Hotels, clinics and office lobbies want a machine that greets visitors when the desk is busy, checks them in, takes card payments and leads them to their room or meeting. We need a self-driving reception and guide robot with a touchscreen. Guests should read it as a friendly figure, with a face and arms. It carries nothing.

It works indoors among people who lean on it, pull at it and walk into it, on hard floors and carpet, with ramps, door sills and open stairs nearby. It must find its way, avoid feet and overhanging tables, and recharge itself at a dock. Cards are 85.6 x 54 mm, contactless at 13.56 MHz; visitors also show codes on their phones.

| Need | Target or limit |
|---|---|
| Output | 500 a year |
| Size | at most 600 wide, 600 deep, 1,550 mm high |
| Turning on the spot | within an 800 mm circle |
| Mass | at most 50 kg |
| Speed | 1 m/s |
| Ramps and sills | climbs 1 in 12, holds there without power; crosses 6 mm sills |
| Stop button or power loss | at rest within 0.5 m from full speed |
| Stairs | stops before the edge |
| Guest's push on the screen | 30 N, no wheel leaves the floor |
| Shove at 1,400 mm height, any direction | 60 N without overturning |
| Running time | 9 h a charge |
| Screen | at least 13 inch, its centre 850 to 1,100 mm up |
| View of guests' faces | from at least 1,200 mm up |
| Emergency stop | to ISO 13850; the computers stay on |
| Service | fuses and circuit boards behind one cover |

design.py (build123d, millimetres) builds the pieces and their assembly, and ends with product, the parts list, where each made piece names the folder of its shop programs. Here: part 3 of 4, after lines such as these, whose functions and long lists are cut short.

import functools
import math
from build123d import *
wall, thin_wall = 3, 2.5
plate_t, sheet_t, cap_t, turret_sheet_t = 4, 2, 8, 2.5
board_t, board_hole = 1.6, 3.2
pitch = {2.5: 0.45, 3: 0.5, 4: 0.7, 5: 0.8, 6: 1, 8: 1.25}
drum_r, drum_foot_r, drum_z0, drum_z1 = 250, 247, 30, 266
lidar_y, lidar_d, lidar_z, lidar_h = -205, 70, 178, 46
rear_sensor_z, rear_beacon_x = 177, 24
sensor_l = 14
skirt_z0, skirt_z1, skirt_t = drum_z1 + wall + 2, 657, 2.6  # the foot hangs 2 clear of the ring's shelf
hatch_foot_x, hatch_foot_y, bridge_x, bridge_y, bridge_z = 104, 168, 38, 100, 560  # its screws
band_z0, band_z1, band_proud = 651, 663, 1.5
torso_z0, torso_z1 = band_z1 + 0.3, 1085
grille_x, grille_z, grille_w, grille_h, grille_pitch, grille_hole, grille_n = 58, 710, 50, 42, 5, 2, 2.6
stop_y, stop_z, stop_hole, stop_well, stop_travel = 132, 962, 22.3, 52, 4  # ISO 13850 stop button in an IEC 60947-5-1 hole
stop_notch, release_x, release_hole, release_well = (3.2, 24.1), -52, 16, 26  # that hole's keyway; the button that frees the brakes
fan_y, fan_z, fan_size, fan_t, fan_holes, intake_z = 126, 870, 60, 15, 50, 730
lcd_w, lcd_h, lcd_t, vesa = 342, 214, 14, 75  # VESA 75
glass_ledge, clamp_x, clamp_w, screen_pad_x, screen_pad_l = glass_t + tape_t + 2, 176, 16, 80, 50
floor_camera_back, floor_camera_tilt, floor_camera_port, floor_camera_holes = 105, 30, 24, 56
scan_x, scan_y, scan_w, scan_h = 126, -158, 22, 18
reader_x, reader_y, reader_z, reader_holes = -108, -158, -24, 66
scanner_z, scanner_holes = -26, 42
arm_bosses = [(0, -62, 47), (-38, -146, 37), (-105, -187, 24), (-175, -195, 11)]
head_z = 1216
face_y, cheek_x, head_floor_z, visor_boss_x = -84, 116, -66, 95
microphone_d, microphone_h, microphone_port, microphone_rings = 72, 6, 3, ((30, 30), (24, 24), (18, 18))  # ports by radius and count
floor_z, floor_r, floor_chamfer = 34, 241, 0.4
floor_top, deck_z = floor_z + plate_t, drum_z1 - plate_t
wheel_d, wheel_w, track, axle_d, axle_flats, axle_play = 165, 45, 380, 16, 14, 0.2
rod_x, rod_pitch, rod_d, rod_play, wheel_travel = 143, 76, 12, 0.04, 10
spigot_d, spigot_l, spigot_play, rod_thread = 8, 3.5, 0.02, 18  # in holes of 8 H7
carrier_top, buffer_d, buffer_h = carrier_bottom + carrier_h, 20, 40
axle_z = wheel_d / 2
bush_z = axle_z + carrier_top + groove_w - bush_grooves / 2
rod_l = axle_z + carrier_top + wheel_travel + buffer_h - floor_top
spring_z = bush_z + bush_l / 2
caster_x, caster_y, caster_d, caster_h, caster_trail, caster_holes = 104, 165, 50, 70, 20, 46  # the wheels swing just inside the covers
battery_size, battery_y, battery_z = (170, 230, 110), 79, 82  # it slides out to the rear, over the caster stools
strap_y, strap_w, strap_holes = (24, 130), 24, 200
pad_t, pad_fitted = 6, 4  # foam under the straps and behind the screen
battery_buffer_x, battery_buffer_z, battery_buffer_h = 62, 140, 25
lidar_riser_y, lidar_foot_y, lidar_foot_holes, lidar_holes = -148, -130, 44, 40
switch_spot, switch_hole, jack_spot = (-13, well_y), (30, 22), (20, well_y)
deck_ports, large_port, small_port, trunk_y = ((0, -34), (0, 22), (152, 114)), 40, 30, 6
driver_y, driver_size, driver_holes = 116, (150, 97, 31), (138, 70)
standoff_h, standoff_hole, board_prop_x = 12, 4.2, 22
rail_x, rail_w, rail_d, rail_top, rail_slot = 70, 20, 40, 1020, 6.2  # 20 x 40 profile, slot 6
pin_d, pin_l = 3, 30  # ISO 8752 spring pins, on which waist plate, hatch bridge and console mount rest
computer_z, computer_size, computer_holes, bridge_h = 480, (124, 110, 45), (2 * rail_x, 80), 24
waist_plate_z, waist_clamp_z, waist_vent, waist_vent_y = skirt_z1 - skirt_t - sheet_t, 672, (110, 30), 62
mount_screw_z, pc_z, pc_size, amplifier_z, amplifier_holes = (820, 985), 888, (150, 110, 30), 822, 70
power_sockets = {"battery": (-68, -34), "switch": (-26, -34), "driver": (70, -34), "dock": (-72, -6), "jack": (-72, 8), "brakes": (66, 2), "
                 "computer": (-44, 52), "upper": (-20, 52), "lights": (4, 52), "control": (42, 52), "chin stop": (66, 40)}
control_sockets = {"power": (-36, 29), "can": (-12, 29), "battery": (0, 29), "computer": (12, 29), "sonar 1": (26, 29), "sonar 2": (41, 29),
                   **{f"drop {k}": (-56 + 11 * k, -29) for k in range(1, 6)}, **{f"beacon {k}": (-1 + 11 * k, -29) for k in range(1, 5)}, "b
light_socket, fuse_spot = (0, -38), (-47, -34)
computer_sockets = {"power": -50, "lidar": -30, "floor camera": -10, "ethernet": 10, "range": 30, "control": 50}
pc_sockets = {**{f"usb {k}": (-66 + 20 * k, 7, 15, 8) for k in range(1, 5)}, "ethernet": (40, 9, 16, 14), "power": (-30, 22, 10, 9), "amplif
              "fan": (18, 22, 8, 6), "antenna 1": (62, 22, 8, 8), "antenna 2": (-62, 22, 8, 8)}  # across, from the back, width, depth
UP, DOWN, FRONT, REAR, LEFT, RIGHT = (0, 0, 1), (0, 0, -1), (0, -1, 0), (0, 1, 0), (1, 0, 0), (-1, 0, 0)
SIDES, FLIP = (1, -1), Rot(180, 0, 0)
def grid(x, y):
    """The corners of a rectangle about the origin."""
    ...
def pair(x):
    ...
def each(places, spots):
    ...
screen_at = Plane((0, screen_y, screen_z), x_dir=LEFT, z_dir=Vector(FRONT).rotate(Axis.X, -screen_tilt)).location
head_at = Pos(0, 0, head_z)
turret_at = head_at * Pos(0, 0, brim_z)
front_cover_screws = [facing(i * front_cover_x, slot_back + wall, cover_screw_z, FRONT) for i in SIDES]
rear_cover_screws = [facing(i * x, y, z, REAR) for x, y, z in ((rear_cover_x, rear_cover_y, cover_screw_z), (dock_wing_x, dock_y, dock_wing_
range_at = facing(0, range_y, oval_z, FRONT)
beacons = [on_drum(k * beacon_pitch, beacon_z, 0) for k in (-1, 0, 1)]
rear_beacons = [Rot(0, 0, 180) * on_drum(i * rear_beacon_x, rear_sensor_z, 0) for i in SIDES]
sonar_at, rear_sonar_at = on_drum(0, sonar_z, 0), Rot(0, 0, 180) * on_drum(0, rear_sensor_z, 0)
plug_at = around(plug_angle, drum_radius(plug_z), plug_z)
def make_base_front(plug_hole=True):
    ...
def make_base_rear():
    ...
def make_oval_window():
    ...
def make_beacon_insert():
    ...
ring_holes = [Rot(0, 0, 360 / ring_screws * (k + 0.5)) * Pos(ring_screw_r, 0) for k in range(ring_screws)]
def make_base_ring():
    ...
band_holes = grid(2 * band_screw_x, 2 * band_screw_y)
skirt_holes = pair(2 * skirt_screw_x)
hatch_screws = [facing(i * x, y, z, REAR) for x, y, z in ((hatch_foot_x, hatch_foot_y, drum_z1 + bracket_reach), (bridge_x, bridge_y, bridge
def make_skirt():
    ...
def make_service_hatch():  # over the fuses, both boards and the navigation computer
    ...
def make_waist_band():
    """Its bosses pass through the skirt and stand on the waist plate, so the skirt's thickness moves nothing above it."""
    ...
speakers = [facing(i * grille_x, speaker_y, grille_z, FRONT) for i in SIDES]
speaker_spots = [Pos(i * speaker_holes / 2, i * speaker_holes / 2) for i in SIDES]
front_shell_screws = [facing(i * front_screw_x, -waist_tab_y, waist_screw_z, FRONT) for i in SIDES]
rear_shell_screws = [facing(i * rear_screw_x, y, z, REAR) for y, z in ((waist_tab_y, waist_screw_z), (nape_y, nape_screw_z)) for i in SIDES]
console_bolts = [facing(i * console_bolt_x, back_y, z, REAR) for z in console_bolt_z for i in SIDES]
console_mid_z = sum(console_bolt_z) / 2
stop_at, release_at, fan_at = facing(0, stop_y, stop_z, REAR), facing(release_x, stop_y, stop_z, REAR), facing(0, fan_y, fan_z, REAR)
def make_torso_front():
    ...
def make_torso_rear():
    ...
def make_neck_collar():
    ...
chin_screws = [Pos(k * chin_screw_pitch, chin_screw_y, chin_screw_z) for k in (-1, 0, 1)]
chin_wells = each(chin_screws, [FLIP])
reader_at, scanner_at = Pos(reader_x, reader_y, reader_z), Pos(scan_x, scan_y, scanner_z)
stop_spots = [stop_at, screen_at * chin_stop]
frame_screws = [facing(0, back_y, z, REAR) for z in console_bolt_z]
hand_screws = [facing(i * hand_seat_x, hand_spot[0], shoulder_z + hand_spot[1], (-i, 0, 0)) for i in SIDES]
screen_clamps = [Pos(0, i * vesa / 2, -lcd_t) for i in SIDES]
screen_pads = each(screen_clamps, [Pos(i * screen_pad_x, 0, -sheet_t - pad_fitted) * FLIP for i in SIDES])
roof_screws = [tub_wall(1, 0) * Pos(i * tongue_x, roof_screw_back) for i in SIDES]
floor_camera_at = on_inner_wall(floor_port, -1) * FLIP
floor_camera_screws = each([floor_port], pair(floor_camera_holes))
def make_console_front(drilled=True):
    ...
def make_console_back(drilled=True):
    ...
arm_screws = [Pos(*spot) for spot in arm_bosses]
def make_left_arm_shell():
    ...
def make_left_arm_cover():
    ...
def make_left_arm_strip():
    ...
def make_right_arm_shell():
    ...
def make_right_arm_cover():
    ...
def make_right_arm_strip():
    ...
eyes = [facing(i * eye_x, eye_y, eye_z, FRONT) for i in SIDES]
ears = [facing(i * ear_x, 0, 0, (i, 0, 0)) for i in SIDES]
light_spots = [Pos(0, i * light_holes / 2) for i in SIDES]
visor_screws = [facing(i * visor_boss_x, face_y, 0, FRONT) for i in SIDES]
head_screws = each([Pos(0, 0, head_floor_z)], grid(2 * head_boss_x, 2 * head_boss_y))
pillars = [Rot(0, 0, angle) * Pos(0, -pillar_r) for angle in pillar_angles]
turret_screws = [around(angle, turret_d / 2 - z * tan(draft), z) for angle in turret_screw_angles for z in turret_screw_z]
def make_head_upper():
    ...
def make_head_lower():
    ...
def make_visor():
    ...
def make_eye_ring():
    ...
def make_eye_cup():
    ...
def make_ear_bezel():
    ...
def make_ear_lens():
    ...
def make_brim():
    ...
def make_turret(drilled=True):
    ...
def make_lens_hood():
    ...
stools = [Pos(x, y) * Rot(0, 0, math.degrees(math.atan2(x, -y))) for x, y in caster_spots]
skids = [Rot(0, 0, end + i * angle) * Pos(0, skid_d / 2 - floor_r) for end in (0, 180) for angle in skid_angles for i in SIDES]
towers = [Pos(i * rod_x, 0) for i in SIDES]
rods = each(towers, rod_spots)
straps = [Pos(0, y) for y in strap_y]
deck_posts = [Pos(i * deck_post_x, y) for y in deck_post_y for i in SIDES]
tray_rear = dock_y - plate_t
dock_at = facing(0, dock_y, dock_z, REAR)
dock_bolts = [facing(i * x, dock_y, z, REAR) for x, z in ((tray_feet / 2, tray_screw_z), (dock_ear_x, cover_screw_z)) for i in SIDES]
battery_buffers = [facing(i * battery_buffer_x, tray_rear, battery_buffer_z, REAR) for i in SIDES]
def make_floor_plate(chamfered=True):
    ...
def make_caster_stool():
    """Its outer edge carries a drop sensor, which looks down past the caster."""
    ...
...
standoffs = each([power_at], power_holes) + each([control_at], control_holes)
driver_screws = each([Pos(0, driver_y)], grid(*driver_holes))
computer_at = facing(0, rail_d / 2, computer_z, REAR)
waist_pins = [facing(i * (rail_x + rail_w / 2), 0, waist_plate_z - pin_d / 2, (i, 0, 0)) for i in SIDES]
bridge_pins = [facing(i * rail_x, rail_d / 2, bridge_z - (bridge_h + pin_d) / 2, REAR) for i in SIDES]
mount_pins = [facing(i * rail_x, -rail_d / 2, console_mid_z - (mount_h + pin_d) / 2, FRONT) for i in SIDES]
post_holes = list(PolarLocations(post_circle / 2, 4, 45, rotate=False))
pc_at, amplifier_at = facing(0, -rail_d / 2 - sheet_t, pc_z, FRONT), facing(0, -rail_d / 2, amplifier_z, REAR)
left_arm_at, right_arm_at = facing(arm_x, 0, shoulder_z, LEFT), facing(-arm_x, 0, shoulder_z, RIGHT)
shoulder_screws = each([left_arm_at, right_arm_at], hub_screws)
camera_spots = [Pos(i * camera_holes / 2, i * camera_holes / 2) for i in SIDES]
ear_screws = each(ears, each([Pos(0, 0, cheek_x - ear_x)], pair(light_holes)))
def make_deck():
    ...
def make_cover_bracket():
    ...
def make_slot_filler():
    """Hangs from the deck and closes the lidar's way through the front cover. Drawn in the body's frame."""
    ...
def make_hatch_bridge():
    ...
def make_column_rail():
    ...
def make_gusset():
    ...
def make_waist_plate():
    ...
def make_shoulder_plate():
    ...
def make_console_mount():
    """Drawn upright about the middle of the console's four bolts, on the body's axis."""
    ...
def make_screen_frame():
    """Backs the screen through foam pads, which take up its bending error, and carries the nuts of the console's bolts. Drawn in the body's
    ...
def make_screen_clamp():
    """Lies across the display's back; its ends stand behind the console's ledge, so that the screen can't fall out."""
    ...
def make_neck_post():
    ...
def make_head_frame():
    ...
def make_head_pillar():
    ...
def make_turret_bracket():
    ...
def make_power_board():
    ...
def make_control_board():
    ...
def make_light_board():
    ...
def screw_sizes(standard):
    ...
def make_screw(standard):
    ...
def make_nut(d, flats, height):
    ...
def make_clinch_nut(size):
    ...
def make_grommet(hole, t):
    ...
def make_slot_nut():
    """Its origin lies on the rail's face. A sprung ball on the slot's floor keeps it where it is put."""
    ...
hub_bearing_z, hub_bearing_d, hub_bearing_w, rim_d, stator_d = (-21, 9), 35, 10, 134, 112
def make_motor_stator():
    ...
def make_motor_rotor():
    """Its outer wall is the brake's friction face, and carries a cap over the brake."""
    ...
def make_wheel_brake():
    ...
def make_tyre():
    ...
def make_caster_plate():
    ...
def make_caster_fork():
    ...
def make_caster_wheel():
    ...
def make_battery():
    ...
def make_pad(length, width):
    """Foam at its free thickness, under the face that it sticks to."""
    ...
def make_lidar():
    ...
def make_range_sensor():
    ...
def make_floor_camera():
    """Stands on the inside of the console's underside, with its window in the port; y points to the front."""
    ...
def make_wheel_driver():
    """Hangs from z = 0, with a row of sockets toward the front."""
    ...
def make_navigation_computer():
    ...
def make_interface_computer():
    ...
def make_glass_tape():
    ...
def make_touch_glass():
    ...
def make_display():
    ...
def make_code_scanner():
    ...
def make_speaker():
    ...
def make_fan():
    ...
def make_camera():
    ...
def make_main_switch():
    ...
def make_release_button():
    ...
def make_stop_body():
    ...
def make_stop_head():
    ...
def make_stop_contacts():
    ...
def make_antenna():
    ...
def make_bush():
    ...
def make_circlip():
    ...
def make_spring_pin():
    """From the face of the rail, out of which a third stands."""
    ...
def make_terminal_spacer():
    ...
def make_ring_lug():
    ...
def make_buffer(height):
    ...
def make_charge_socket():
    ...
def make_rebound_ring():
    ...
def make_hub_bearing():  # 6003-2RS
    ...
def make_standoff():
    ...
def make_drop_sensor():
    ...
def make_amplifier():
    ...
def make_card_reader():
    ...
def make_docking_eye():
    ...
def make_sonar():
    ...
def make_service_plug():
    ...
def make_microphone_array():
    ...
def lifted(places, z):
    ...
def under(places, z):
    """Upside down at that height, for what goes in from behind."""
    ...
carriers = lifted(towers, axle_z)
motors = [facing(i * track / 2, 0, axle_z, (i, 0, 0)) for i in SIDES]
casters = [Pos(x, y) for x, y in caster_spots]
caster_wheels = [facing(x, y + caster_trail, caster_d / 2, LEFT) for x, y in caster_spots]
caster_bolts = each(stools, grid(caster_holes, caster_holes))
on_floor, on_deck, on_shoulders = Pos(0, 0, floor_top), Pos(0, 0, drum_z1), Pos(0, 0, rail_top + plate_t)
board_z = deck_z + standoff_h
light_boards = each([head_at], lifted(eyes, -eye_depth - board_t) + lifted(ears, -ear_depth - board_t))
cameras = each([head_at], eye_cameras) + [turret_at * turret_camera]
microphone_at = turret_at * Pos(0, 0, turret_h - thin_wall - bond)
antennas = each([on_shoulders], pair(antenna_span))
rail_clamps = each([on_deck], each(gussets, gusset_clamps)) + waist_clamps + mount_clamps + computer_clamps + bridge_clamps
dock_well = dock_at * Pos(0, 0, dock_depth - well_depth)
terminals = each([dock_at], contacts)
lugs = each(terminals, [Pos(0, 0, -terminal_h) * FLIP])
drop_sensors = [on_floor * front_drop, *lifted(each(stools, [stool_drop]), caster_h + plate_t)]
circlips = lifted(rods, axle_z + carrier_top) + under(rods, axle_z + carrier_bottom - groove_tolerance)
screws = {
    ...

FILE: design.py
    "Hanger screw": ("ISO7380 M4x10", lifted(each(cover_brackets, bracket_spots) + driver_screws + filler_screws, drum_z1) + under(hatch_feet, deck_z)),
    "Rail screw": ("ISO4762 M5x16", under(each(rails, rail_cores), deck_z)),
    "Gusset screw": ("ISO4762 M5x10", lifted(each(gussets, gusset_feet), drum_z1 + sheet_t)),
    "Slot screw": ("ISO7380 M5x8", lifted(rail_clamps, sheet_t)),
    "Board screw": ("ISO7380 M3x6", lifted(standoffs, board_z + board_t)),
    "Deck screw": ("ISO4762 M6x16", lifted(deck_posts, drum_z1)),
    "Front cover screw": ("ISO7380 M4x8", lifted(front_cover_screws, wall)),
    "Rear cover screw": ("ISO7380 M4x8", lifted(rear_cover_screws, wall)),
    "Ring screw": ("ISO7380 M4x10", lifted(ring_holes, drum_z1 + wall)),
    "Band screw": ("ISO7380 M4x16", lifted(band_holes, band_z1)),
    "Skirt screw": ("ISO7380 M4x10", lifted(skirt_holes, skirt_z1)),
    "Hatch screw": ("ISO7380 M4x8", lifted(hatch_screws, wall)),
    "Interface screw": ("ISO7380 M4x8", under(each([pc_at], grid(vesa, vesa)), -sheet_t)),
    "Amplifier screw": ("ISO7380 M3x6", lifted(each([amplifier_at], pair(amplifier_holes)), sheet_t)),
    "Neck screw": ("ISO4762 M5x14", under(post_holes, rail_top) + lifted(post_holes, head_z + head_floor_z + sheet_t)),
    "Shoulder plate screw": ("ISO4762 M5x14", each([on_shoulders], each(rails, rail_cores))),
    "Speaker screw": ("TAPPING 2.9x9.5", under(each(speakers, speaker_spots), -sheet_t)),
    "Chest screw": ("TAPPING 4.2x13", under(front_shell_screws, -sheet_t)),
    "Reader screw": ("TAPPING 2.9x9.5", each([screen_at], under(each([reader_at], pair(reader_holes)), -board_t) + under(each([scanner_at], pair(scanner_holes)), -sheet_t))),
    "Screen screw": ("ISO7380 M4x8", under(each([screen_at], grid(vesa, vesa)), -lcd_t - sheet_t)),
    "Chin screw": ("TAPPING 4.2x13", lifted(each([screen_at], chin_wells), wall)),
    "Roof screw": ("TAPPING 2.9x9.5", each([screen_at], roof_screws)),
    "Floor sensor screw": ("ISO7380 M3x8", each([screen_at], floor_camera_screws)),
    "Frame screw": ("ISO7380 M3x8", frame_screws),
    "Console bolt": ("ISO4762 M6x16", lifted(console_bolts, wall + sheet_t)),
    "Arm screw": ("TAPPING 4.2x13", under(each([left_arm_at], arm_screws) + each([right_arm_at], [Pos(-x, y, z) for x, y, z in arm_bosses]), -wall)),
    "Shoulder screw": ("TAPPING 4.2x13", under(shoulder_screws, -plate_t)),
    "Hand screw": ("TAPPING 4.2x16", hand_screws),
    "Fan screw": ("TAPPING 4.2x25", under(each([fan_at], grid(fan_holes, fan_holes)), -fan_t)),
    "Back screw": ("ISO7380 M4x10", lifted(rear_shell_screws, wall)),
    "Light screw": ("TAPPING 2.9x9.5", under(each(light_boards, light_spots), 0)),
    "Camera screw": ("ISO7380 M3x6", under(each(cameras[:2], camera_spots), -sheet_t) + under(each(cameras[2:], camera_spots), -turret_sheet_t)),
    "Face screw": ("TAPPING 2.9x9.5", under(each([head_at], visor_screws + ear_screws), -sheet_t)),
    "Pillar screw": ("ISO7380 M4x12", under(pillars, head_z + head_floor_z)),
    "Head screw": ("TAPPING 4.2x13", lifted(each([head_at], head_screws), sheet_t)),
    "Brim screw": ("ISO4762 M4x25", lifted(each([turret_at], pillars), turret_sheet_t)),
    "Turret screw": ("ISO7380 M2.5x6", each([turret_at], turret_screws)),
}
clinch_nuts = {
    "Gusset nut": (5, under(each(gussets, gusset_feet), deck_z)),
    "Deck nut": (4, under(ring_holes, deck_z)),
    "Filler nut": (4, under(filler_screws, deck_z - sheet_t)),
    "Bridge nut": (4, under(hatch_screws[2:], -sheet_t)),
    "Tray nut": (4, under(each(straps, pair(strap_holes)), battery_z - sheet_t) + under(dock_bolts[:2], -plate_t - sheet_t)),
    "Waist nut": (4, under(band_holes + skirt_holes, waist_plate_z) + under(rear_shell_screws[:2], -sheet_t)),
    "Nape nut": (4, under(rear_shell_screws[2:], -plate_t)),
    "Amplifier nut": (3, under(each([amplifier_at], pair(amplifier_holes)), -sheet_t)),
    "Frame nut": (3, under(frame_screws, -wall - sheet_t)),
    "Console nut": (6, under(console_bolts, -wall - sheet_t)),
}


def copies(piece, places):
    return [place * piece for place in places]


def screwed(name):
    return copies(make_screw(screws[name][0]), screws[name][1])


def clinched(name):
    return copies(make_clinch_nut(clinch_nuts[name][0]), clinch_nuts[name][1])


# ---------------------------------------------------------------- the product's lists

def point(place, x=0, y=0, z=0):
    return [round(v, 2) for v in (place * Pos(x, y, z)).position]


def axis_of(place, sign=1):
    return [round(sign * v, 4) + 0 for v in Plane(place).z_dir]


def named(name, *numbers):
    return [f"{name}-{k}" for k in numbers]


def first(name, count):
    return named(name, *range(1, count + 1))


def put(names, way=None, travel=40):
    return {"put": [names] if isinstance(names, str) else names, **({"from": list(way), "travel": travel} if way else {})}


def fit(name, *numbers):
    """Steps for screws or clinch nuts, one for each way that they come from."""
    size, places = {**screws, **clinch_nuts}[name]
    ways = {}
    for k in numbers or range(1, len(places) + 1):
        ways.setdefault(tuple(axis_of(places[k - 1])), []).append(f"{name}-{k}")
    return [put(names, way, screw_sizes(size)[2] + 8 if name in screws else 10) for way, names in ways.items()]


def bench(group, way, travel, *steps):
    """A group that is built aside and then put in."""
    return [{"group": group, "steps": list(steps)}, put(f"@{group}", way, travel)]


def made(material, finish, *names):
    return {name: {"folder": name.lower().replace(" ", "_"), "material": material, "finish": finish} for name in names}


def bought(name, what, finish, material, grams, threads=()):
    return {name: {"bought": what, "finish": finish, "material": material, "grams": grams, **({"threads": list(threads)} if threads else {})}}


def nuts(spots, d, z0, z1, thread_pitch=None):
    return [{"male": False, "d": d, "pitch": thread_pitch or pitch[d], "from": point(spot, z=z0), "to": point(spot, z=z1)} for spot in spots]


def cable(d, colour, *points, start="frame"):
    """A lead through points; only its first may lie on a moving body."""
    spots = [Vector(*p) for p in points]
    runs = [(b - a).normalized() for a, b in zip(spots, spots[1:])]
    ways = [(a + b).normalized() for a, b in zip(runs[:1] + runs, runs + runs[-1:])]
    return {"d": d, "finish": f"{colour} rubber", "through": [[start if k == 0 else "frame", [round(v, 1) for v in p], [round(v, 3) for v in way]]
                                                              for k, (p, way) in enumerate(zip(spots, ways))]}


def twin(d, *points):
    """A supply's two cores side by side, each of that diameter."""
    return [cable(d, colour, *(Vector(*p) + Vector(0.5, 0.2, 0.2) * d * i for p in points)) for i, colour in zip(SIDES, ("red", "black"))]


def lane(k, count, r):
    """One of so many places side by side in a round hole."""
    return r * math.cos(2 * math.pi * k / count), r * math.sin(2 * math.pi * k / count)


def plugged(board, spot, dx=0):
    """The last two points of a lead that comes down into a board's socket."""
    return [point(board, spot[0] + dx, spot[1], board_z + board_t + h) for h in (30, 1)]


def through_deck(port, k, count, r=12):
    x, y = lane(k, count, r)
    return [(deck_ports[port][0] + x, deck_ports[port][1] + y, z) for z in (deck_z - 14, drum_z1 + 18)]


def to_computer(socket):
    """The last two points of a lead that rises into a socket of the navigation computer."""
    return [point(computer_at, -computer_sockets[socket], -computer_size[1] / 2 - h, 16) for h in (28, 4)]


def power_leads():
    pack_top, pack_socket, lanes = battery_z + battery_size[2], battery_y + 90 - 8, 12
    socket_y, socket_z = driver_y - driver_size[1] / 2 - 8, deck_z - 18

    def over_pack(k):
        low, high = through_deck(1, k, lanes)
        return [(low[0], low[1] + 25, pack_top + 22), low, high]

    def to_board(k, socket, dx=0):
        end = plugged(power_at, power_sockets[socket], dx)
        return [*over_pack(k), (0.4 * end[0][0], 66, 335), *end]

    def from_dock(start, x):
        """Through the dock bracket's window, up behind the pack and forward over it, with a loop that lets the bracket be laid aside."""
        return [start, (start[0], tray_rear - 8, start[2] + 3), (x, tray_rear - 15, 172), (x, tray_rear - 20, pack_top + 14), (0.7 * x, 150, pack_top + 26)]

    def from_pack(x):
        return [(x, pack_socket - h, pack_top + 6 + h / 3) for h in (0, 24)]

    return [
        cable(5, "red", *from_pack(-4), *to_board(5, "battery", 3.6)),
        cable(5, "black", *from_pack(-12), *to_board(6, "battery", -3.6)),
        cable(3, "blue", *from_pack(14), *over_pack(0), (30, 50, 345), (85, 40, 365), *plugged(control_at, control_sockets["battery"])),
        *[cable(5, "red", *from_dock(point(dock_well, switch_spot[0] + 6 * i, switch_spot[1], -24), 13 - 6 * i), *to_board(k, "switch", 3.6 * i))
          for i, k in zip(SIDES, (3, 2))],
        *[cable(3, colour, *from_dock(point(lug, 9, 0, 4), x), *to_board(k, "dock", dx))
          for lug, colour, x, k, dx in zip(lugs, ("red", "black"), (-6, -12), (7, 8), (2.5, -2.5))],
        cable(3, "black", *from_dock(point(dock_well, *jack_spot, -13), -20), *to_board(4, "jack")),
        *twin(4, (18, socket_y, socket_z), (18, socket_y - 14, socket_z - 4), *to_board(11, "driver")[1:]),
        *[cable(7, "black", (i * (rod_x - 21), 0, axle_z), (i * 108, 0, axle_z + 6), (i * 98, 0, 125), (i * 94, 4, 200), (i * 62, 18, 232),
                (i * 55, socket_y - 18, socket_z), (i * 55, socket_y, socket_z), start=f"{side} carrier")
          for i, side in zip(SIDES, ("left", "right"))],
        *[cable(2.5, "grey", (i * 46, socket_y, socket_z), (i * 45, socket_y - 16, socket_z - 6), (i * 28, 14, 228), *to_board(k, "brakes", 2.5 * i)[1:])
          for i, k in zip(SIDES, (10, 9))],
        cable(2.5, "green", *plugged(power_at, power_sockets["battery"], -3.6)[::-1], (-68, 72, drum_z1 + 34), (-68, 72, drum_z1 + 8), point(driver_screws[3], z=drum_z1 + 1)),
        cable(3, "blue", (-18, socket_y, socket_z), (-14, socket_y - 12, socket_z - 3), *through_deck(1, 1, lanes), (25, 55, 345), (85, 50, 360),
              *plugged(control_at, control_sockets["can"])),
        cable(5, "grey", *plugged(power_at, power_sockets["control"])[::-1], (70, 150, 335), (110, 40, 345), *plugged(control_at, control_sockets["power"])),
    ]


def sensor_leads():
    def from_front(k, x):
        """Under the scanner slot, up in front of the pack and through the deck."""
        low, high = through_deck(0, k, 9, 9)
        return [(0.8 * x, -100, 170), (0.5 * x, -54, 174), (0.4 * x, -48, 205), low, high]

    def to_control(k, x, socket):
        way = from_front(k, x)
        return [*way, (way[-1][0] + 15, -58, 345 + 2 * k), (95, -55, 360 + 2 * k), *plugged(control_at, control_sockets[socket])]

    def from_rear(k, socket):
        low, high = through_deck(2, k, 5, 7)
        return [(low[0] - 10, low[1] + 15, 222), low, high, (high[0] + 4, high[1] - 12, 322), *plugged(control_at, control_sockets[socket])]

    def over_dock(spot, y):
        x = point(spot)[0]
        return [point(spot, z=-sensor_l), (x, tray_rear - 6, rear_sensor_z + 4), (x, tray_rear - 18, 222), (x + 12, y, 238), (80, y - 4, 236)]

    drops = [[point(spot, z=h) for h in (12, 50)] for spot in drop_sensors]
    return [
        cable(3, "grey", *drops[0], (42, -190, 140), (48, -150, 166), *to_control(8, 48, "drop 1")),
        cable(3, "grey", *drops[1], (100, -130, 165), *to_control(0, 80, "drop 2")),
        cable(3, "grey", *drops[2], (-100, -130, 165), *to_control(4, -80, "drop 3")),
        cable(3, "grey", *drops[3], (146, 160, 185), *from_rear(0, "drop 4")),
        cable(3, "grey", *drops[4], (-135, 160, 190), (-95, 152, 220), (0, 168, 224), (90, 150, 222), *from_rear(2, "drop 5")),
        *[cable(3, "grey", point(spot, z=-sensor_l), point(spot, z=-30), (x, -185, 160), (x, -150, 166), *to_control(k, x, f"beacon {n}"))
          for n, (spot, x, k) in enumerate(zip(beacons, (-46, -41, 43), (3, 5, 1)), 1)],
        *[cable(3, "grey", *over_dock(spot, y), (112, y - 30, 228), *from_rear(k, socket))
          for spot, y, k, socket in zip([*rear_beacons, rear_sonar_at], (172, 182, 177), (1, 3, 4), ("beacon 4", "beacon 5", "sonar 2"))],
        cable(3, "grey", point(sonar_at, z=-sensor_l), point(sonar_at, z=-35), (-48, -180, 145), (-52, -150, 166), *to_control(2, -52, "sonar 1")),
        cable(3, "black", point(range_at, z=-8), point(range_at, z=-60), (56, -90, 245), (50, -48, 232), *from_front(7, 0)[-2:], (20, 0, 340), *to_computer("range")),
        cable(4, "black", (0, lidar_y, lidar_z - 6), (4, lidar_y + 4, 152), (35, -185, 148), (56, -150, 166), *from_front(6, 56), (-24, 0, 340), *to_computer("lidar")),
        *twin(2.4, *plugged(power_at, power_sockets["computer"])[::-1], (-48, 100, 355), *to_computer("power")),
        cable(3, "blue", *plugged(control_at, control_sockets["computer"])[::-1], (100, 70, 372), (62, 62, 372), *to_computer("control")),
    ]


def trunk_leads():
    top = pc_z + pc_size[1] / 2 + 4

    def up_column(k, z1=950):
        """From the deck, under the navigation computer and through the grommet of the waist plate."""
        x, y = lane(k, 8, 8)
        return [(1.5 * x, 60, 352), *[(x, trunk_y + y, z) for z in (405, 440, waist_plate_z, z1)]]

    def socket_of(name):
        """Down into a socket of the interface computer, straight over the length of a plug."""
        x, z, _, _ = pc_sockets[name]
        return [point(pc_at, x, top - pc_z + h, z) for h in (28, 0)]

    def into_pc(name):
        """Through the window of the console mount."""
        end = socket_of(name)
        x, y, z = end[0]
        return [(0.7 * x, -rail_d / 2 + 14, z + 12), (0.9 * x, (y - rail_d / 2 + 8) / 2, z + 14), *end]

    def down_neck(k):
        x, y = lane(k, 8, 9)
        return [(x, y, z) for z in (head_z + head_floor_z + 16, head_z + head_floor_z - 20, rail_top + 20, rail_top - 8)]

    def in_console(x, y, z):
        return point(screen_at, x, y, z)

    def pc_front(x):
        return [point(pc_at, x, 0, pc_size[2] + h) for h in (4, 30)]

    def light_lead(k, board):
        x, y, _ = point(board, *light_socket, -35)
        return [point(board, *light_socket, 0), point(board, *light_socket, -35), (0.4 * x, 0.4 * y, head_z - 30), *down_neck(k)]

    # The leads to the console and to the rear shell lie in loops, so that either can stand off while they are plugged
    return [
        *twin(2.4, *plugged(power_at, power_sockets["upper"])[::-1], *up_column(4), *into_pc("power")),
        cable(5, "blue", *to_computer("ethernet")[::-1], (12, 18, 378), *up_column(7)[1:], *into_pc("ethernet")),
        cable(4, "black", *to_computer("floor camera")[::-1], (-8, 18, 378), *up_column(6, 680)[1:], (0, -35, 710), (5, -85, 715), (-10, -105, 740), (-35, -75, 752),
              (-52, -50, 780), (-55, -58, 820), (-55, -60, 862), (-52, -80, 882), (-45, -115, 865),
              point(screen_at * floor_camera_at, 0, -22, 45), point(screen_at * floor_camera_at, 0, -14, 22)),
        cable(5, "yellow", *plugged(power_at, power_sockets["stop"])[::-1], *up_column(0, 690), (14, 14, 745), (36, 38, 795), (80, 55, 830), (115, 60, 880), (95, 50, 940),
              (45, 38, stop_z), point(stop_at, -12, 0, -82), point(stop_at, z=-58), point(stop_at, z=-wall - 40)),
        cable(4, "yellow", *plugged(power_at, power_sockets["chin stop"])[::-1], (2, 60, 358), *[(0, trunk_y, z) for z in (405, 440, waist_plate_z, 680)],
              (4, -33, 714), (8, -85, 718), (10, -105, 740), (35, -75, 752), (52, -50, 780), (55, -58, 820), (55, -60, 862), (52, -80, 882), (45, -115, 865),
              (35, -160, 832), (12, -200, 820), point(stop_spots[1], z=-58), point(stop_spots[1], z=-wall - 40)),
        cable(3, "yellow", point(stop_at, 10, 0, -wall - 40), point(stop_at, 10, 0, -56), (release_x / 2 - 5, 62, stop_z), point(release_at, z=-50), point(release_at, z=-22)),
        *[core for k, board, n, dx in zip((7, 5, 0, 4), light_boards, (1, 5, 2, 3), (7.5, -7.5, 2.5, -2.5))
          for core in twin(1.4, *light_lead(k, board), *up_column(n)[::-1], *plugged(power_at, power_sockets["lights"], dx))],
        *[cable(3, "black", point(place, z=-5), point(place, z=-25), (0.4 * point(place)[0], -25, head_z - 15), *down_neck(k), *into_pc(f"usb {n}"))
          for place, k, n in zip(cameras, (1, 3), (4, 1))],
        cable(3, "black", point(cameras[2], z=-5), point(cameras[2], z=-18), point(turret_at, 0, -5, 8), point(turret_at, 0, -5, -25), *down_neck(6), *into_pc("usb 3")),
        cable(3, "black", point(microphone_at, 0, 5, -microphone_h), point(turret_at, 0, 5, -25), *down_neck(2), *into_pc("usb 2")),
        cable(5, "black", *pc_front(0), (15, -105, 905), (65, -110, 915), (100, -115, 945), (80, -120, 980), (40, -125, 960), (10, -145, 950), in_console(0, 0, -50),
              in_console(0, 0, -lcd_t - 8)),
        cable(3, "black", *pc_front(-25), (-35, -105, 905), (-60, -112, 945), (-95, -125, 950), (-100, -140, 910), (-65, -155, 880), (-62, -185, 835),
              in_console(reader_x, reader_y, reader_z - 30), in_console(reader_x, reader_y, reader_z - 8)),
        cable(3, "black", *pc_front(25), (45, -100, 880), (85, -110, 875), (105, -135, 895), (85, -160, 920), (50, -155, 905), (45, -150, 865), (60, -165, 830),
              in_console(scan_x, scan_y, scanner_z - 45), in_console(scan_x, scan_y, scanner_z - 20)),
        cable(3, "black", point(amplifier_at, -24, 22, 10), (24, -9, 870), (14, -3, 950), *into_pc("amplifier")),
        *[core for i, place in zip(SIDES, speakers) for core in twin(1.6, point(amplifier_at, -i * 20, -22, 10), (i * 22, -12, 770), (i * 45, -60, grille_z + 10),
                                                                     point(place, z=-40), point(place, z=-24))],
        cable(2.5, "black", point(fan_at, 0, 0, -fan_t), point(fan_at, 0, 4, -35), (-25, 70, 850), (-70, 60, 835), (-100, 50, 870), (-75, 42, 915), (-20, 35, 930), (15, 22, 955),
              *into_pc("fan")),
        *[cable(2, "black", point(place, 0, -30, 4), point(place, 0, -48, 4), (i * 108, -60, rail_top + 5), (i * 72, -61, rail_top), (i * 64, -52, top + 50),
                *socket_of(f"antenna {k}")) for k, (i, place) in enumerate(zip(SIDES, antennas), 1)],
    ]


if __name__ == "__main__":
    assembly = Compound(children=[
        Pos(0, 0, floor_z) * make_floor_plate(),  # Floor plate-1
        *copies(make_caster_stool(), lifted(stools, floor_top)),  # Caster stool
        *copies(make_caster_plate(), stools),  # Caster plate
        *copies(make_caster_fork(), casters),  # Caster fork
        *copies(make_caster_wheel(), caster_wheels),  # Caster wheel
        *copies(make_nut(5, 8, 6.2), under(caster_bolts, caster_h - 2.5)),  # Caster nut
        *copies(make_skid(), under(skids, floor_z)),  # Skid
        *copies(make_guide_rod(), lifted(rods, floor_top - spigot_l)),  # Guide rod
        *copies(make_rebound_ring(), lifted(rods, floor_top)),  # Rebound ring
        *copies(make_wheel_carrier(), carriers),  # Wheel carrier
        *copies(make_bush(), lifted(rods, bush_z)),  # Bush
        *copies(make_circlip(), circlips),  # Circlip
        *copies(make_axle_cap(), under(carriers, -axle_flats / 2)),  # Axle cap
        *copies(make_motor_stator(), motors),  # Motor stator
        *copies(make_hub_bearing(), each(motors, [Pos(0, 0, z) for z in hub_bearing_z])),  # Hub bearing
        *copies(make_wheel_brake(), motors),  # Wheel brake
        *copies(make_motor_rotor(), motors),  # Motor rotor
        *copies(make_tyre(), motors),  # Tyre
        *copies(make_wheel_spring(), lifted(rods, spring_z)),  # Wheel spring
        *copies(make_spring_tower(), lifted(towers, floor_top)),  # Spring tower
        *copies(make_buffer(buffer_h), lifted(towers, floor_top + rod_l)),  # Buffer
        *copies(make_drop_sensor(), drop_sensors),  # Drop sensor
        on_floor * make_lidar_bracket(),  # Lidar bracket-1
        Pos(0, lidar_y, lidar_z) * make_lidar(),  # Lidar-1
        on_floor * make_battery_tray(),  # Battery tray-1
        Pos(0, battery_y, battery_z) * make_battery(),  # Battery-1
        *copies(make_battery_strap(), lifted(straps, battery_z)),  # Battery strap
        *copies(make_pad(battery_size[0] - 20, strap_w - 4), lifted(straps, battery_z + battery_size[2] + pad_fitted)),  # Battery pad
        *copies(make_buffer(battery_buffer_h), battery_buffers),  # Battery buffer
        *copies(make_deck_post(), lifted(deck_posts, floor_top)),  # Deck post
        dock_at * make_dock_bracket(),  # Dock bracket-1
        dock_at * make_dock_panel(),  # Dock panel-1

        *copies(make_dock_contact(), terminals),  # Dock contact
        *copies(make_terminal_spacer(), terminals),  # Terminal spacer
        *copies(make_ring_lug(), lugs),  # Ring lug
        dock_well * Pos(*switch_spot) * make_main_switch(),  # Main switch-1
        dock_well * Pos(*jack_spot) * make_charge_socket(),  # Charge socket-1
        dock_well * Pos(*jack_spot, -thin_wall) * FLIP * make_nut(8, 13, 4),  # Socket nut-1
        Pos() * make_base_front(),  # Base front-1
        Pos() * make_base_rear(),  # Base rear-1
        Pos() * make_oval_window(),  # Oval window-1
        Pos() * make_beacon_insert(),  # Beacon insert-1
        range_at * make_range_sensor(),  # Range sensor-1
        *copies(make_docking_eye(), beacons + rear_beacons),  # Docking eye
        *copies(make_sonar(), [sonar_at, rear_sonar_at]),  # Sonar
        plug_at * make_service_plug(),  # Service plug-1
        Pos(0, 0, deck_z) * make_deck(),  # Deck-1
        *copies(make_cover_bracket(), lifted(cover_brackets, deck_z) + under(hatch_brackets, drum_z1)),  # Cover bracket
        Pos() * make_slot_filler(),  # Slot filler-1
        *copies(make_grommet(large_port, plate_t), [*(Pos(*spot, deck_z) for spot in deck_ports), Pos(0, 0, rail_top)]),  # Large grommet
        *copies(make_standoff(), lifted(standoffs, deck_z)),  # Standoff
        Pos(0, driver_y, deck_z) * make_wheel_driver(),  # Wheel driver-1
        Pos(0, 0, board_z) * power_at * make_power_board(),  # Power board-1
        Pos(0, 0, board_z) * control_at * make_control_board(),  # Control board-1
        computer_at * make_navigation_computer(),  # Navigation computer-1
        Pos(0, 0, bridge_z) * make_hatch_bridge(),  # Hatch bridge-1
        *copies(make_column_rail(), lifted(rails, drum_z1)),  # Column rail
        *copies(make_gusset(), lifted(gussets, drum_z1)),  # Gusset
        *copies(make_slot_nut(), rail_clamps),  # Slot nut
        *copies(make_spring_pin(), waist_pins + bridge_pins + mount_pins),  # Spring pin
        on_deck * make_base_ring(),  # Base ring-1
        Pos(0, 0, waist_plate_z) * make_waist_plate(),  # Waist plate-1
        Pos() * make_skirt(),  # Skirt-1
        Pos() * make_service_hatch(),  # Service hatch-1
        Pos() * make_waist_band(),  # Waist band-1
        Pos(0, 0, console_mid_z) * make_console_mount(),  # Console mount-1
        pc_at * make_interface_computer(),  # Interface computer-1
        amplifier_at * make_amplifier(),  # Amplifier-1
        Pos(0, 0, rail_top) * make_shoulder_plate(),  # Shoulder plate-1
        *copies(make_grommet(small_port, sheet_t), [Pos(0, trunk_y, waist_plate_z), head_at * Pos(0, 0, head_floor_z)]),  # Small grommet
        *copies(make_antenna(), antennas),  # Antenna
        on_shoulders * make_neck_post(),  # Neck post-1
        Pos() * make_torso_front(),  # Torso front-1
        *copies(make_speaker(), speakers),  # Speaker
        Pos() * make_torso_rear(),  # Torso rear-1
        fan_at * make_fan(),  # Fan-1
        *copies(make_stop_body(), stop_spots),  # Stop button body
        *copies(make_stop_head(), stop_spots),  # Stop button head
        *copies(make_stop_contacts(), stop_spots),  # Stop contacts
        release_at * make_release_button(),  # Release button-1
        screen_at * make_console_front(),  # Console front-1
        screen_at * make_console_back(),  # Console back-1
        screen_at * make_glass_tape(),  # Glass tape-1
        screen_at * make_touch_glass(),  # Touch glass-1
        screen_at * make_display(),  # Display-1
        Pos() * make_screen_frame(),  # Screen frame-1
        *copies(make_screen_clamp(), each([screen_at], screen_clamps)),  # Screen clamp
        *copies(make_pad(screen_pad_l, clamp_w - 2), each([screen_at], screen_pads)),  # Screen pad
        screen_at * floor_camera_at * make_floor_camera(),  # Floor camera-1
        screen_at * reader_at * make_card_reader(),  # Card reader-1
        screen_at * scanner_at * make_code_scanner(),  # Code scanner-1
        left_arm_at * make_left_arm_shell(),  # Left arm shell-1
        left_arm_at * make_left_arm_cover(),  # Left arm cover-1
        left_arm_at * make_left_arm_strip(),  # Left arm strip-1
        right_arm_at * make_right_arm_shell(),  # Right arm shell-1
        right_arm_at * make_right_arm_cover(),  # Right arm cover-1
        right_arm_at * make_right_arm_strip(),  # Right arm strip-1
        Pos(0, 0, torso_z1) * make_neck_collar(),  # Neck collar-1
        head_at * make_head_lower(),  # Head lower-1
        head_at * make_head_upper(),  # Head upper-1
        Pos(0, 0, head_z + head_floor_z) * make_head_frame(),  # Head frame-1
        *copies(make_head_pillar(), lifted(pillars, head_z + head_floor_z + sheet_t)),  # Head pillar
        head_at * make_visor(),  # Visor-1
        *copies(make_eye_ring(), each([head_at], eyes)),  # Eye ring
        *copies(make_eye_cup(), each([head_at], eyes)),  # Eye cup
        *copies(make_ear_bezel(), each([head_at], ears)),  # Ear bezel
        *copies(make_ear_lens(), each([head_at], ears)),  # Ear lens
        *copies(make_light_board(), light_boards),  # Light board
        *copies(make_camera(), cameras),  # Camera
        turret_at * make_brim(),  # Brim-1
        turret_at * make_turret_bracket(),  # Turret bracket-1
        turret_at * make_turret(),  # Turret-1
        turret_at * make_lens_hood(),  # Lens hood-1
        microphone_at * make_microphone_array(),  # Microphone array-1
        *screwed("Caster screw"),  # Caster screw
        *screwed("Stool screw"),  # Stool screw
        *screwed("Skid screw, thread lock"),  # Skid screw, thread lock
        *screwed("Floor screw"),  # Floor screw
        *screwed("Axle screw"),  # Axle screw
        *screwed("Buffer screw"),  # Buffer screw
        *screwed("Rod screw"),  # Rod screw
        *screwed("Tower screw"),  # Tower screw
        *screwed("Drop sensor screw"),  # Drop sensor screw
        *screwed("Lidar screw"),  # Lidar screw
        *screwed("Bracket screw"),  # Bracket screw
        *screwed("Tray screw"),  # Tray screw
        *screwed("Strap screw"),  # Strap screw
        *screwed("Contact screw"),  # Contact screw
        *screwed("Terminal screw"),  # Terminal screw
        *screwed("Dock bolt"),  # Dock bolt
        *screwed("Dock screw"),  # Dock screw
        *screwed("Range sensor screw"),  # Range sensor screw
        *screwed("Hanger screw"),  # Hanger screw
        *screwed("Rail screw"),  # Rail screw
        *screwed("Gusset screw"),  # Gusset screw
        *screwed("Slot screw"),  # Slot screw
        *screwed("Board screw"),  # Board screw
        *screwed("Deck screw"),  # Deck screw
        *screwed("Front cover screw"),  # Front cover screw
        *screwed("Rear cover screw"),  # Rear cover screw
        *screwed("Ring screw"),  # Ring screw
        *screwed("Band screw"),  # Band screw
        *screwed("Skirt screw"),  # Skirt screw
        *screwed("Hatch screw"),  # Hatch screw
        *screwed("Interface screw"),  # Interface screw
        *screwed("Amplifier screw"),  # Amplifier screw
        *screwed("Neck screw"),  # Neck screw
        *screwed("Shoulder plate screw"),  # Shoulder plate screw
        *screwed("Speaker screw"),  # Speaker screw
        *screwed("Chest screw"),  # Chest screw
        *screwed("Reader screw"),  # Reader screw
        *screwed("Screen screw"),  # Screen screw
        *screwed("Chin screw"),  # Chin screw
        *screwed("Roof screw"),  # Roof screw
        *screwed("Floor sensor screw"),  # Floor sensor screw
        *screwed("Frame screw"),  # Frame screw
        *screwed("Console bolt"),  # Console bolt
        *screwed("Arm screw"),  # Arm screw
        *screwed("Shoulder screw"),  # Shoulder screw
        *screwed("Hand screw"),  # Hand screw
        *screwed("Fan screw"),  # Fan screw
        *screwed("Back screw"),  # Back screw
        *screwed("Light screw"),  # Light screw
        *screwed("Camera screw"),  # Camera screw
        *screwed("Face screw"),  # Face screw
        *screwed("Pillar screw"),  # Pillar screw
        *screwed("Head screw"),  # Head screw
        *screwed("Brim screw"),  # Brim screw
        *screwed("Turret screw"),  # Turret screw
        *clinched("Gusset nut"),  # Gusset nut
        *clinched("Deck nut"),  # Deck nut
        *clinched("Filler nut"),  # Filler nut
        *clinched("Bridge nut"),  # Bridge nut
        *clinched("Tray nut"),  # Tray nut
        *clinched("Waist nut"),  # Waist nut
        *clinched("Nape nut"),  # Nape nut
        *clinched("Amplifier nut"),  # Amplifier nut
        *clinched("Frame nut"),  # Frame nut
        *clinched("Console nut"),  # Console nut
    ])

    hub_motor = "hub motor 6.5 inch, brushless direct drive 24 V 150 W, 1024-line encoder, spring-applied brake 3 N m 24 V 8 W"
    caster, touchscreen = "swivel caster 50 mm, 40 kg", "open-frame touchscreen 15 inch 12 V 9 W"
    stop_button = "latching mushroom operator 22 mm, turn to release"
    pieces = {
        **made("mild steel S235", "dark grey paint", "Floor plate", "Caster stool", "Spring tower", "Axle cap", "Battery tray", "Battery strap", "Lidar bracket", "Dock bracket",
               "Cover bracket", "Gusset", "Hatch bridge", "Waist plate", "Console mount", "Screen frame", "Screen clamp", "Turret bracket"),
        **made("hardened shaft steel", "steel", "Guide rod"),
        **made("spring steel", "blackened steel", "Wheel spring"),
        **made("acetal (POM)", "black plastic", "Skid"),
        **made("brass C260", "nickel", "Dock contact"),
        **made("aluminium 5052-H32", "aluminium", "Deck", "Shoulder plate", "Head frame"),
        **made("aluminium 5052-H32", "#f1eee8 paint", "Slot filler"),
        **made("aluminium 6061-T6", "aluminium", "Wheel carrier", "Deck post", "Neck post", "Head pillar"),
        **made("aluminium 6063-T6", "aluminium", "Column rail"),
        **made("ABS", "#f1eee8 paint", "Base front", "Base rear", "Beacon insert", "Skirt", "Service hatch", "Torso front", "Torso rear", "Console front", "Console back",
               "Left arm shell", "Left arm cover", "Right arm shell", "Right arm cover", "Neck collar", "Head lower", "Head upper"),
        **made("ABS", "black plastic", "Dock panel", "Eye cup", "Brim", "Turret", "Lens hood"),
        **made("ABS", "#cdbb8f plastic", "Base ring"),
        **made("ABS", "chrome", "Waist band"),
        **made("ABS", "#5c5c5a plastic", "Ear bezel"),
        **made("PC", "#5e574a plastic", "Oval window"),
        **made("PC", "#3a3631 plastic", "Left arm strip", "Right arm strip"),
        **made("PC", "#0c0b0b plastic", "Visor"),
        **made("PC", "#e6f1ff plastic", "Ear lens"),
        **made("acrylic", "#e3c8ff plastic", "Eye ring"),
        **made("FR4", "green plastic", "Power board", "Control board", "Light board"),
        **bought("Motor stator", hub_motor, "steel", "steel", 1350),
        **bought("Hub bearing", hub_motor, "steel", "steel", 40),
        **bought("Wheel brake", hub_motor, "steel", "steel", 340),
        **bought("Motor rotor", hub_motor, "black paint", "aluminium", 1200),
        **bought("Tyre", hub_motor, "black rubber", "rubber", 420),
        **bought("Caster plate", caster, "zinc steel", "steel", 100),
        **bought("Caster fork", caster, "zinc steel", "steel", 85),
        **bought("Caster wheel", caster, "grey plastic", "PA6", 45),
        **bought("Bush", "linear ball bushing LM12LUU 12 x 21 x 57", "steel", "steel", 75),
        "Circlip": {"bought": "circlip DIN 471 21 x 1.2", "finish": "blackened steel", "material": "spring steel", "grams": 1.4, "flexible": True},
        **bought("Spring pin", f"spring pin ISO 8752 {pin_d} x {pin_l}", "blackened steel", "spring steel", 1),
        **bought("Terminal spacer", "brass spacer 3.2 x 5.5 x 4", "brass", "brass", 0.5),
        **bought("Ring lug", "crimp ring terminal M3 for 1.5 mm2", "tin", "copper", 0.6),
        **bought("Rebound ring", "rubber buffer sleeve 12 x 22 x 21", "black rubber", "rubber", 7),
        **bought("Buffer", "rubber buffer 20 x 40, M6 female", "black rubber", "rubber", 20, nuts([Pos()], 6, 0, -8)),
        **bought("Battery buffer", "rubber buffer 20 x 25, M6 female", "black rubber", "rubber", 14, nuts([Pos()], 6, 0, -8)),
        **bought("Battery", "LiFePO4 battery pack 25.6 V 32 Ah with 30 A protection board, thermistor and CAN fuel gauge", "#2a62b8 plastic", "plastic", 7000),
        **bought("Battery pad", "self-adhesive EPDM foam strip 20 x 6 with a slip film", "black rubber", "foam", 3),
        **bought("Screen pad", "self-adhesive soft EPDM foam strip 14 x 6, semi-closed, 5 kPa at 40 %", "black rubber", "foam", 1),
        **bought("Glass tape", "double-sided acrylic foam tape, 0.5 thick, 9 and 12 wide", "black rubber", "foam", 4),
        **bought("Lidar", "enclosed 2D lidar 25 m, 5 V 2 W", "#15151f plastic", "plastic", 190, nuts(grid(lidar_holes, lidar_holes), 3, 0, 8)),
        **bought("Drop sensor", "infrared drop sensor 5 V 0.1 W, open-collector output", "black plastic", "plastic", 5),
        **bought("Range sensor", "time-of-flight depth camera module, 100 x 75 degrees, USB 5 V 1.5 W", "black plastic", "plastic", 14),
        **bought("Floor camera", "time-of-flight depth camera on a 30 degree foot, 100 x 75 degrees, USB 5 V 1.5 W", "black plastic", "plastic", 40,
                 nuts(pair(floor_camera_holes), 3, 0, 6)),
        **bought("Release button", "snap-in momentary push button 16 mm, 32 V DC 3 A", "black plastic", "PA6", 7),
        **bought("Docking eye", "infrared docking receiver 12 mm, 5 V 0.01 W, open-collector output", "#8d8677 plastic", "plastic", 3),
        **bought("Sonar", "ultrasonic sensor 16 mm, 5 V 0.1 W", "#e6e2d8 plastic", "plastic", 6),
        **bought("Service plug", "snap-in blanking plug 16 mm", "#e6e2d8 plastic", "LDPE", 1),
        **bought("Main switch", "snap-in rocker switch 30 A 32 V DC", "black plastic", "PA6", 16),
        **bought("Wheel driver", "two-channel hub servo driver 24 V, 15 A a channel, CAN", "black paint", "aluminium", 420, nuts(grid(*driver_holes), 4, 0, -10)),
        **bought("Navigation computer", "fanless navigation computer 12 V 18 W", "dark grey paint", "aluminium", 750),
        **bought("Interface computer", "Android interface computer 12 V 10 W with WLAN and LTE", "dark grey paint", "aluminium", 450, nuts(grid(vesa, vesa), 4, 0, 8)),
        **bought("Amplifier", "class D audio amplifier module 12 V, 2 x 3 W", "#2a62b8 plastic", "plastic", 45),
        **bought("Antenna", "self-adhesive WLAN and LTE antenna for metal surfaces", "black plastic", "ABS", 15),
        **bought("Speaker", "loudspeaker 50 mm, 4 ohm 3 W", "black paint", "steel", 70),
        **bought("Fan", "fan 60 x 15, 12 V 1 W", "black plastic", "PBT", 35),
        **bought("Touch glass", touchscreen, "#0e0e10 plastic", "glass", 120),
        **bought("Display", touchscreen, "#7f8df2 plastic", "glass", 1250, nuts(grid(vesa, vesa), 4, -lcd_t, 8 - lcd_t)),
        **bought("Card reader", "13.56 MHz card reader module 5 V 0.5 W", "#2a62b8 plastic", "plastic", 18),
        **bought("Code scanner", "2D code scanner module 5 V 1 W", "#8f8d88 plastic", "plastic", 25),
        **bought("Camera", "USB camera module with M12 lens, 5 V 0.8 W", "#17131f plastic", "plastic", 18, nuts(camera_spots, 3, 0, 7)),
        **bought("Microphone array", "six-microphone array with adhesive gasket, 5 V 0.5 W", "green plastic", "plastic", 25),
        **bought("Stop button body", stop_button, "yellow plastic", "PA6", 12, [{**nuts([Pos()], 22, -1, -18, 1)[0], "male": True}]),
        **bought("Stop button head", stop_button, "red plastic", "PA6", 14),
        **bought("Stop contacts", "emergency stop contact block, two NC, 24 V 3 A", "black plastic", "PA6", 30, nuts([Pos()], 22, -wall, -wall - 17, 1)),
        **bought("Slot nut", "slot nut M5 with spring ball for slot 6", "zinc steel", "steel", 3, nuts([Pos()], 5, -0.5, -5.4)),
        **bought("Large grommet", "rubber grommet for a 40 mm hole", "black rubber", "rubber", 3),
        **bought("Small grommet", "rubber grommet for a 30 mm hole", "black rubber", "rubber", 2),
        "Charge socket": {"bought": "JACK 5.5x2.1"},
        "Socket nut": {"bought": "ISO4035 M8x1"},
        "Caster nut": {"bought": "ISO7040 M5"},
        "Standoff": {"bought": f"STANDOFF M3x{standoff_h}"},
        **{name: {"bought": standard} for name, (standard, _) in screws.items()},
        "Turret screw": {"bought": screws["Turret screw"][0], "finish": "stainless steel"},
        **{name: {"bought": f"CLINCH M{size}"} for name, (size, _) in clinch_nuts.items()},
    }

    sides = list(enumerate(("left", "right"), 1))
    bushes = {k: (2 * k - 1, 2 * k) for k, _ in sides}
    motor_parts = {k: [f"Motor stator-{k}", *named("Hub bearing", 2 * k - 1, 2 * k), f"Wheel brake-{k}", f"Motor rotor-{k}", f"Tyre-{k}"] for k, _ in sides}
    nut_hosts = {"Gusset nut": "Deck", "Deck nut": "Deck", "Filler nut": "Slot filler", "Bridge nut": "Hatch bridge", "Tray nut": "Battery tray", "Waist nut": "Waist plate",
                 "Nape nut": "Shoulder plate", "Amplifier nut": "Console mount", "Frame nut": "Screen frame", "Console nut": "Screen frame"}
    out_of_screen, into_screen = axis_of(screen_at), axis_of(screen_at, -1)

    order = [put("Floor plate-1"), put(first("Skid", len(skids)), DOWN), *fit("Skid screw, thread lock")]
    for k in range(1, 5):
        four = range(4 * k - 3, 4 * k + 1)
        order += bench(f"caster {k}", UP, 80, put(f"Caster stool-{k}"), put([f"Caster {part}-{k}" for part in ("plate", "fork", "wheel")], DOWN),
                       *fit("Caster screw", *four), *[{"put": [f"Caster nut-{n}"], "path": [[0, 0, -8.5], point(Rot(stools[k - 1].orientation), y=way * 50)]}
                                                      for n, way in zip(four, SIDES * 2)])
    order += [*fit("Stool screw"), put(first("Guide rod", 4), UP), *fit("Floor screw", 1, 2, 3, 4), put(first("Rebound ring", 4), UP, 110)]
    for k, side in sides:
        order += bench(f"{side} drive", UP, 160, put(f"Wheel carrier-{k}"), put(named("Bush", *bushes[k]), UP, 60), put(named("Circlip", *bushes[k]), UP, 15),
                       put(named("Circlip", *(n + 4 for n in bushes[k])), DOWN, 15), put(motor_parts[k], DOWN), put(f"Axle cap-{k}", DOWN), *fit("Axle screw", 2 * k - 1, 2 * k))
        order += [put(named("Wheel spring", 2 * k - 1, 2 * k), UP, 60)]
        order += bench(f"{side} tower", UP, 140, put(f"Spring tower-{k}"), put(f"Buffer-{k}", DOWN), *fit("Buffer screw", k))
    rail_groups, arm_groups = [], []
    for (k, side), outward, inward in zip(sides, (LEFT, RIGHT), (RIGHT, LEFT)):
        arm = f"{side.title()} arm"
        rail_groups += bench(f"{side} rail", UP, 40, put(f"Column rail-{k}"), put(f"Spring pin-{k}", outward), put(named("Slot nut", 2 * k - 1, 2 * k), DOWN, 150),
                             put(f"Gusset-{k}", inward), *fit("Slot screw", 2 * k - 1, 2 * k))
        arm_groups += bench(f"{side} arm", outward, 60, put(f"{arm} shell-1"), put(f"{arm} strip-1", outward), put(f"{arm} cover-1", inward),
                            *fit("Arm screw", *range(4 * k - 3, 4 * k + 1)))
    order += [
        # The rods' upper ends float in their holes, and are tightened last with the carriers pushed up.
        *fit("Tower screw"), *fit("Rod screw"),
        put(first("Drop sensor", 5), UP), *fit("Drop sensor screw"),
        *bench("lidar", UP, 60, put("Lidar bracket-1"), put("Lidar-1", UP), *fit("Lidar screw")), *fit("Bracket screw"),
        *bench("tray", UP, 80, put("Battery tray-1"), *fit("Tray nut")), *fit("Tray screw"),
        *[step for k in (1, 2) for step in bench(f"strap {k}", UP, 40, put(f"Battery strap-{k}"), put(f"Battery pad-{k}", DOWN, 140))], *fit("Strap screw"),
        put(first("Deck post", 4), UP, 150), *fit("Floor screw", 5, 6, 7, 8),
        *bench("deck", UP, 100, put("Deck-1"), *fit("Gusset nut"), *fit("Deck nut"), put(first("Standoff", len(standoffs)), DOWN), put(first("Large grommet", 3), UP),
               put([*first("Cover bracket", 6), "Wheel driver-1"], DOWN), put(named("Cover bracket", 7, 8), UP),
               *bench("filler", DOWN, 40, put("Slot filler-1"), *fit("Filler nut")), *fit("Hanger screw"), *rail_groups, *fit("Rail screw"), *fit("Gusset screw"),
               put(["Power board-1", "Control board-1"], UP), *fit("Board screw")),
        *fit("Deck screw"),
        # The pack goes in, and comes out for service, from the rear.
        put("Battery-1", REAR, 300),
        *bench("dock", REAR, 60, put("Dock panel-1"), put(first("Dock contact", 2), REAR), *fit("Contact screw"), put(first("Terminal spacer", 2), FRONT),
               put(first("Ring lug", 2), FRONT), *fit("Terminal screw"), put("Main switch-1", REAR), put("Charge socket-1", REAR), put("Socket nut-1", FRONT),
               put("Dock bracket-1", FRONT), *fit("Dock screw"), put(first("Battery buffer", 2), FRONT), *fit("Buffer screw", 3, 4)),
        *fit("Dock bolt"),
        put(named("Slot nut", 14, 16), UP, 600), put(named("Slot nut", 13, 15), UP, 520), put(named("Spring pin", 3, 4), REAR), put(named("Slot nut", 17, 18), UP, 480),
        put("Navigation computer-1", REAR), *bench("bridge", REAR, 40, put("Hatch bridge-1"), *fit("Bridge nut")), *fit("Slot screw", *range(13, 19)),
        *bench("front cover", FRONT, 280, put("Base front-1"), put("Range sensor-1", REAR), *fit("Range sensor screw"), put(["Oval window-1", "Beacon insert-1"], FRONT),
               put([*first("Docking eye", 3), "Sonar-1"], FRONT), put("Service plug-1", axis_of(plug_at))),
        *fit("Front cover screw"),
        *bench("rear cover", REAR, 280, put("Base rear-1"), put([*named("Docking eye", 4, 5), "Sonar-2"], REAR)), *fit("Rear cover screw"),
        put("Base ring-1", UP, 780), *fit("Ring screw"),
        put(named("Slot nut", 5, 6, 7, 8), UP, 380), *bench("waist", UP, 390, put("Waist plate-1"), *fit("Waist nut"), put("Small grommet-1", UP)),
        *fit("Slot screw", 5, 6, 7, 8),
        put("Skirt-1", UP, 780), *fit("Skirt screw"), put("Waist band-1", UP, 390), *fit("Band screw"), put("Service hatch-1", REAR, 140), *fit("Hatch screw"),
        put(named("Spring pin", 5, 6), FRONT), put(named("Slot nut", 9, 10), UP, 220), put(named("Slot nut", 11, 12), UP, 60),
        *bench("mount", FRONT, 60, put("Console mount-1"), *fit("Amplifier nut"), put("Interface computer-1", FRONT), *fit("Interface screw"),
               put("Amplifier-1", REAR), *fit("Amplifier screw")),
        *fit("Slot screw", 9, 10, 11, 12),
        # The arms are screwed to the shoulder plate on the bench, where the driver has room; chest and console then slide in between them.
        *bench("shoulders", UP, 280, put("Shoulder plate-1"), *fit("Nape nut"), put("Large grommet-4", UP), put(["Neck post-1", *first("Antenna", 2)], UP),
               *fit("Neck screw", 1, 2, 3, 4), *arm_groups, *fit("Shoulder screw")),
        *fit("Shoulder plate screw"),
        *bench("chest", FRONT, 280, put("Torso front-1"), put(first("Speaker", 2), REAR), *fit("Speaker screw")), *fit("Chest screw"),
        *bench("console back", FRONT, 220, put("Console back-1"), put("Floor camera-1", axis_of(screen_at * floor_camera_at), 20), *fit("Floor sensor screw"),
               *bench("screen frame", out_of_screen, 200, put("Screen frame-1"), *fit("Console nut"), *fit("Frame nut"), put(first("Screen pad", 4), out_of_screen)),
               *fit("Frame screw")),
        # The hands are screwed to the console's back while it is still open.
        *fit("Console bolt"), *fit("Hand screw"),
        *bench("console front", out_of_screen, 120, put("Console front-1"), put("Glass tape-1", out_of_screen), put(["Touch glass-1", "Display-1"], out_of_screen),
               put([*first("Screen clamp", 2), "Card reader-1", "Code scanner-1"], into_screen), *fit("Screen screw"), *fit("Reader screw"),
               put(["Stop button body-2", "Stop button head-2"], axis_of(stop_spots[1])), put("Stop contacts-2", axis_of(stop_spots[1], -1))),
        put(first("Chin screw", len(chin_screws)), into_screen, 70), *fit("Roof screw"),
    ]
    lamps = []
    for k, outward, inward in zip((1, 2), (LEFT, RIGHT), (RIGHT, LEFT)):
        lamps += bench(f"ear {k}", outward, 40, put(f"Ear bezel-{k}"), put(f"Ear lens-{k}", outward), put(f"Light board-{k + 2}", inward),
                       *fit("Light screw", 2 * k + 3, 2 * k + 4))
    order += [
        put("Neck collar-1", UP, 90), put("Head lower-1", UP, 60),
        *bench("face", UP, 130, put("Head frame-1"), put("Small grommet-2", UP), put(first("Camera", 2), FRONT), *fit("Camera screw", 1, 2, 3, 4),
               *bench("visor", FRONT, 50, put("Visor-1"), put(first("Eye ring", 2), REAR), put(first("Eye cup", 2), FRONT), put(first("Light board", 2), REAR),
                      *fit("Light screw", 1, 2, 3, 4)),
               *lamps, *fit("Face screw"), put(first("Head pillar", 3), UP), *fit("Pillar screw")),
        *fit("Neck screw", 5, 6, 7, 8), *fit("Head screw"),
        put("Head upper-1", UP, 120), put("Brim-1", UP),
        *bench("turret camera", UP, 40, put("Turret bracket-1"), put("Camera-3", FRONT), *fit("Camera screw", 5, 6)), *fit("Brim screw"),
        *bench("turret", UP, 70, put("Turret-1"), put("Microphone array-1", DOWN, 90), put("Lens hood-1", FRONT)), *fit("Turret screw"),
        # The back goes on last, once every lead is plugged into the interface computer.
        *bench("back", REAR, 200, put("Torso rear-1"), put(["Stop button body-1", "Stop button head-1", "Release button-1"], REAR), put(["Stop contacts-1", "Fan-1"], FRONT),
               *fit("Fan screw")), *fit("Back screw"),
    ]

    product = {
        "name": "Reception and guide robot",
        "yearly": 500,
        "pieces": pieces,
        "bodies": {
            "frame": ["Floor plate-1"],
            **{f"{side} carrier": [f"Wheel carrier-{k}", f"Axle cap-{k}", *named("Bush", *bushes[k]), *named("Axle screw", 2 * k - 1, 2 * k), *motor_parts[k][:4],
                                   *named("Circlip", *bushes[k], *(n + 4 for n in bushes[k]))] for k, side in sides},
            **{f"{side} hub": motor_parts[k][4:] for k, side in sides},
            **{f"caster {part} {k}": [f"Caster {part}-{k}"] for part in ("fork", "wheel") for k in range(1, 5)},
            **{f"stop head {k}": [f"Stop button head-{k}"] for k in (1, 2)},
        },
        "joins": [
            *[[f"Circlip-{k + n}", f"Bush-{k}", "snap"] for k in range(1, 5) for n in (0, 4)],
            *[[f"Spring pin-{k + n}", f"Column rail-{k}", "press"] for k, _ in sides for n in (0, 2, 4)],
            # Nuts and standoffs are clinched: the sheet flows into a groove in each knurled shank
            *[[nut, f"{host}-1", "press"] for name, host in nut_hosts.items() for nut in first(name, len(clinch_nuts[name][1]))],
            *[[standoff, "Deck-1", "press"] for standoff in first("Standoff", len(standoffs))],
            *[[f"Rebound ring-{k}", f"Guide rod-{k}", "press"] for k in range(1, 5)],  # the rubber is stretched over the rod by hand
            ["Service plug-1", "Base front-1", "snap"],
            ["Main switch-1", "Dock panel-1", "snap"],
            ["Release button-1", "Torso rear-1", "snap"],
            *[[name, "Base front-1", "glue"] for name in ("Oval window-1", "Beacon insert-1", "Sonar-1", *first("Docking eye", 3))],
            *[[name, "Base rear-1", "glue"] for name in ("Sonar-2", *named("Docking eye", 4, 5))],
            # Pads, antennas and microphones stick by their own adhesive film
            *[[f"Battery pad-{k}", f"Battery strap-{k}", "glue"] for k in (1, 2)],
            *[[name, "Screen frame-1", "glue"] for name in first("Screen pad", 4)],
            *[[name, "Shoulder plate-1", "glue"] for name in first("Antenna", 2)],
            *[["Glass tape-1", name, "glue"] for name in ("Console front-1", "Touch glass-1")],
            *[[f"{side} arm strip-1", f"{side} arm shell-1", "glue"] for side in ("Left", "Right")],
            *[[f"{a}-{k}", f"{b}-{k}", "glue"] for a, b in (("Eye cup", "Eye ring"), ("Ear lens", "Ear bezel")) for k in (1, 2)],
            *[[name, "Turret-1", "glue"] for name in ("Lens hood-1", "Microphone array-1")],
        ],

        "joints": [
            *[{"name": f"{side} springing", "type": "slide", "on": "frame", "moves": f"{side} carrier", "at": point(carriers[k - 1]), "axis": UP,
               "range": [-wheel_travel, wheel_travel]} for k, side in sides],
            *[{"name": f"{side} wheel", "type": "hinge", "on": f"{side} carrier", "moves": f"{side} hub", "at": point(motors[k - 1]), "axis": LEFT} for k, side in sides],
            *[{"name": f"swivel {k}", "type": "hinge", "on": "frame", "moves": f"caster fork {k}", "at": point(place, z=caster_h - 10), "axis": UP}
              for k, place in enumerate(casters, 1)],
            *[{"name": f"caster {k}", "type": "hinge", "on": f"caster fork {k}", "moves": f"caster wheel {k}", "at": point(place), "axis": LEFT}
              for k, place in enumerate(caster_wheels, 1)],
            # A stop button's latch, return spring and the turn that releases it lie inside the unit
            *[{"name": f"stop button {k}", "type": "slide", "on": "frame", "moves": f"stop head {k}", "at": point(place), "axis": axis_of(place, -1),
               "range": [0, stop_travel], "holds_by": [f"Stop button body-{k}", f"Stop button head-{k}"]} for k, place in enumerate(stop_spots, 1)],
        ],
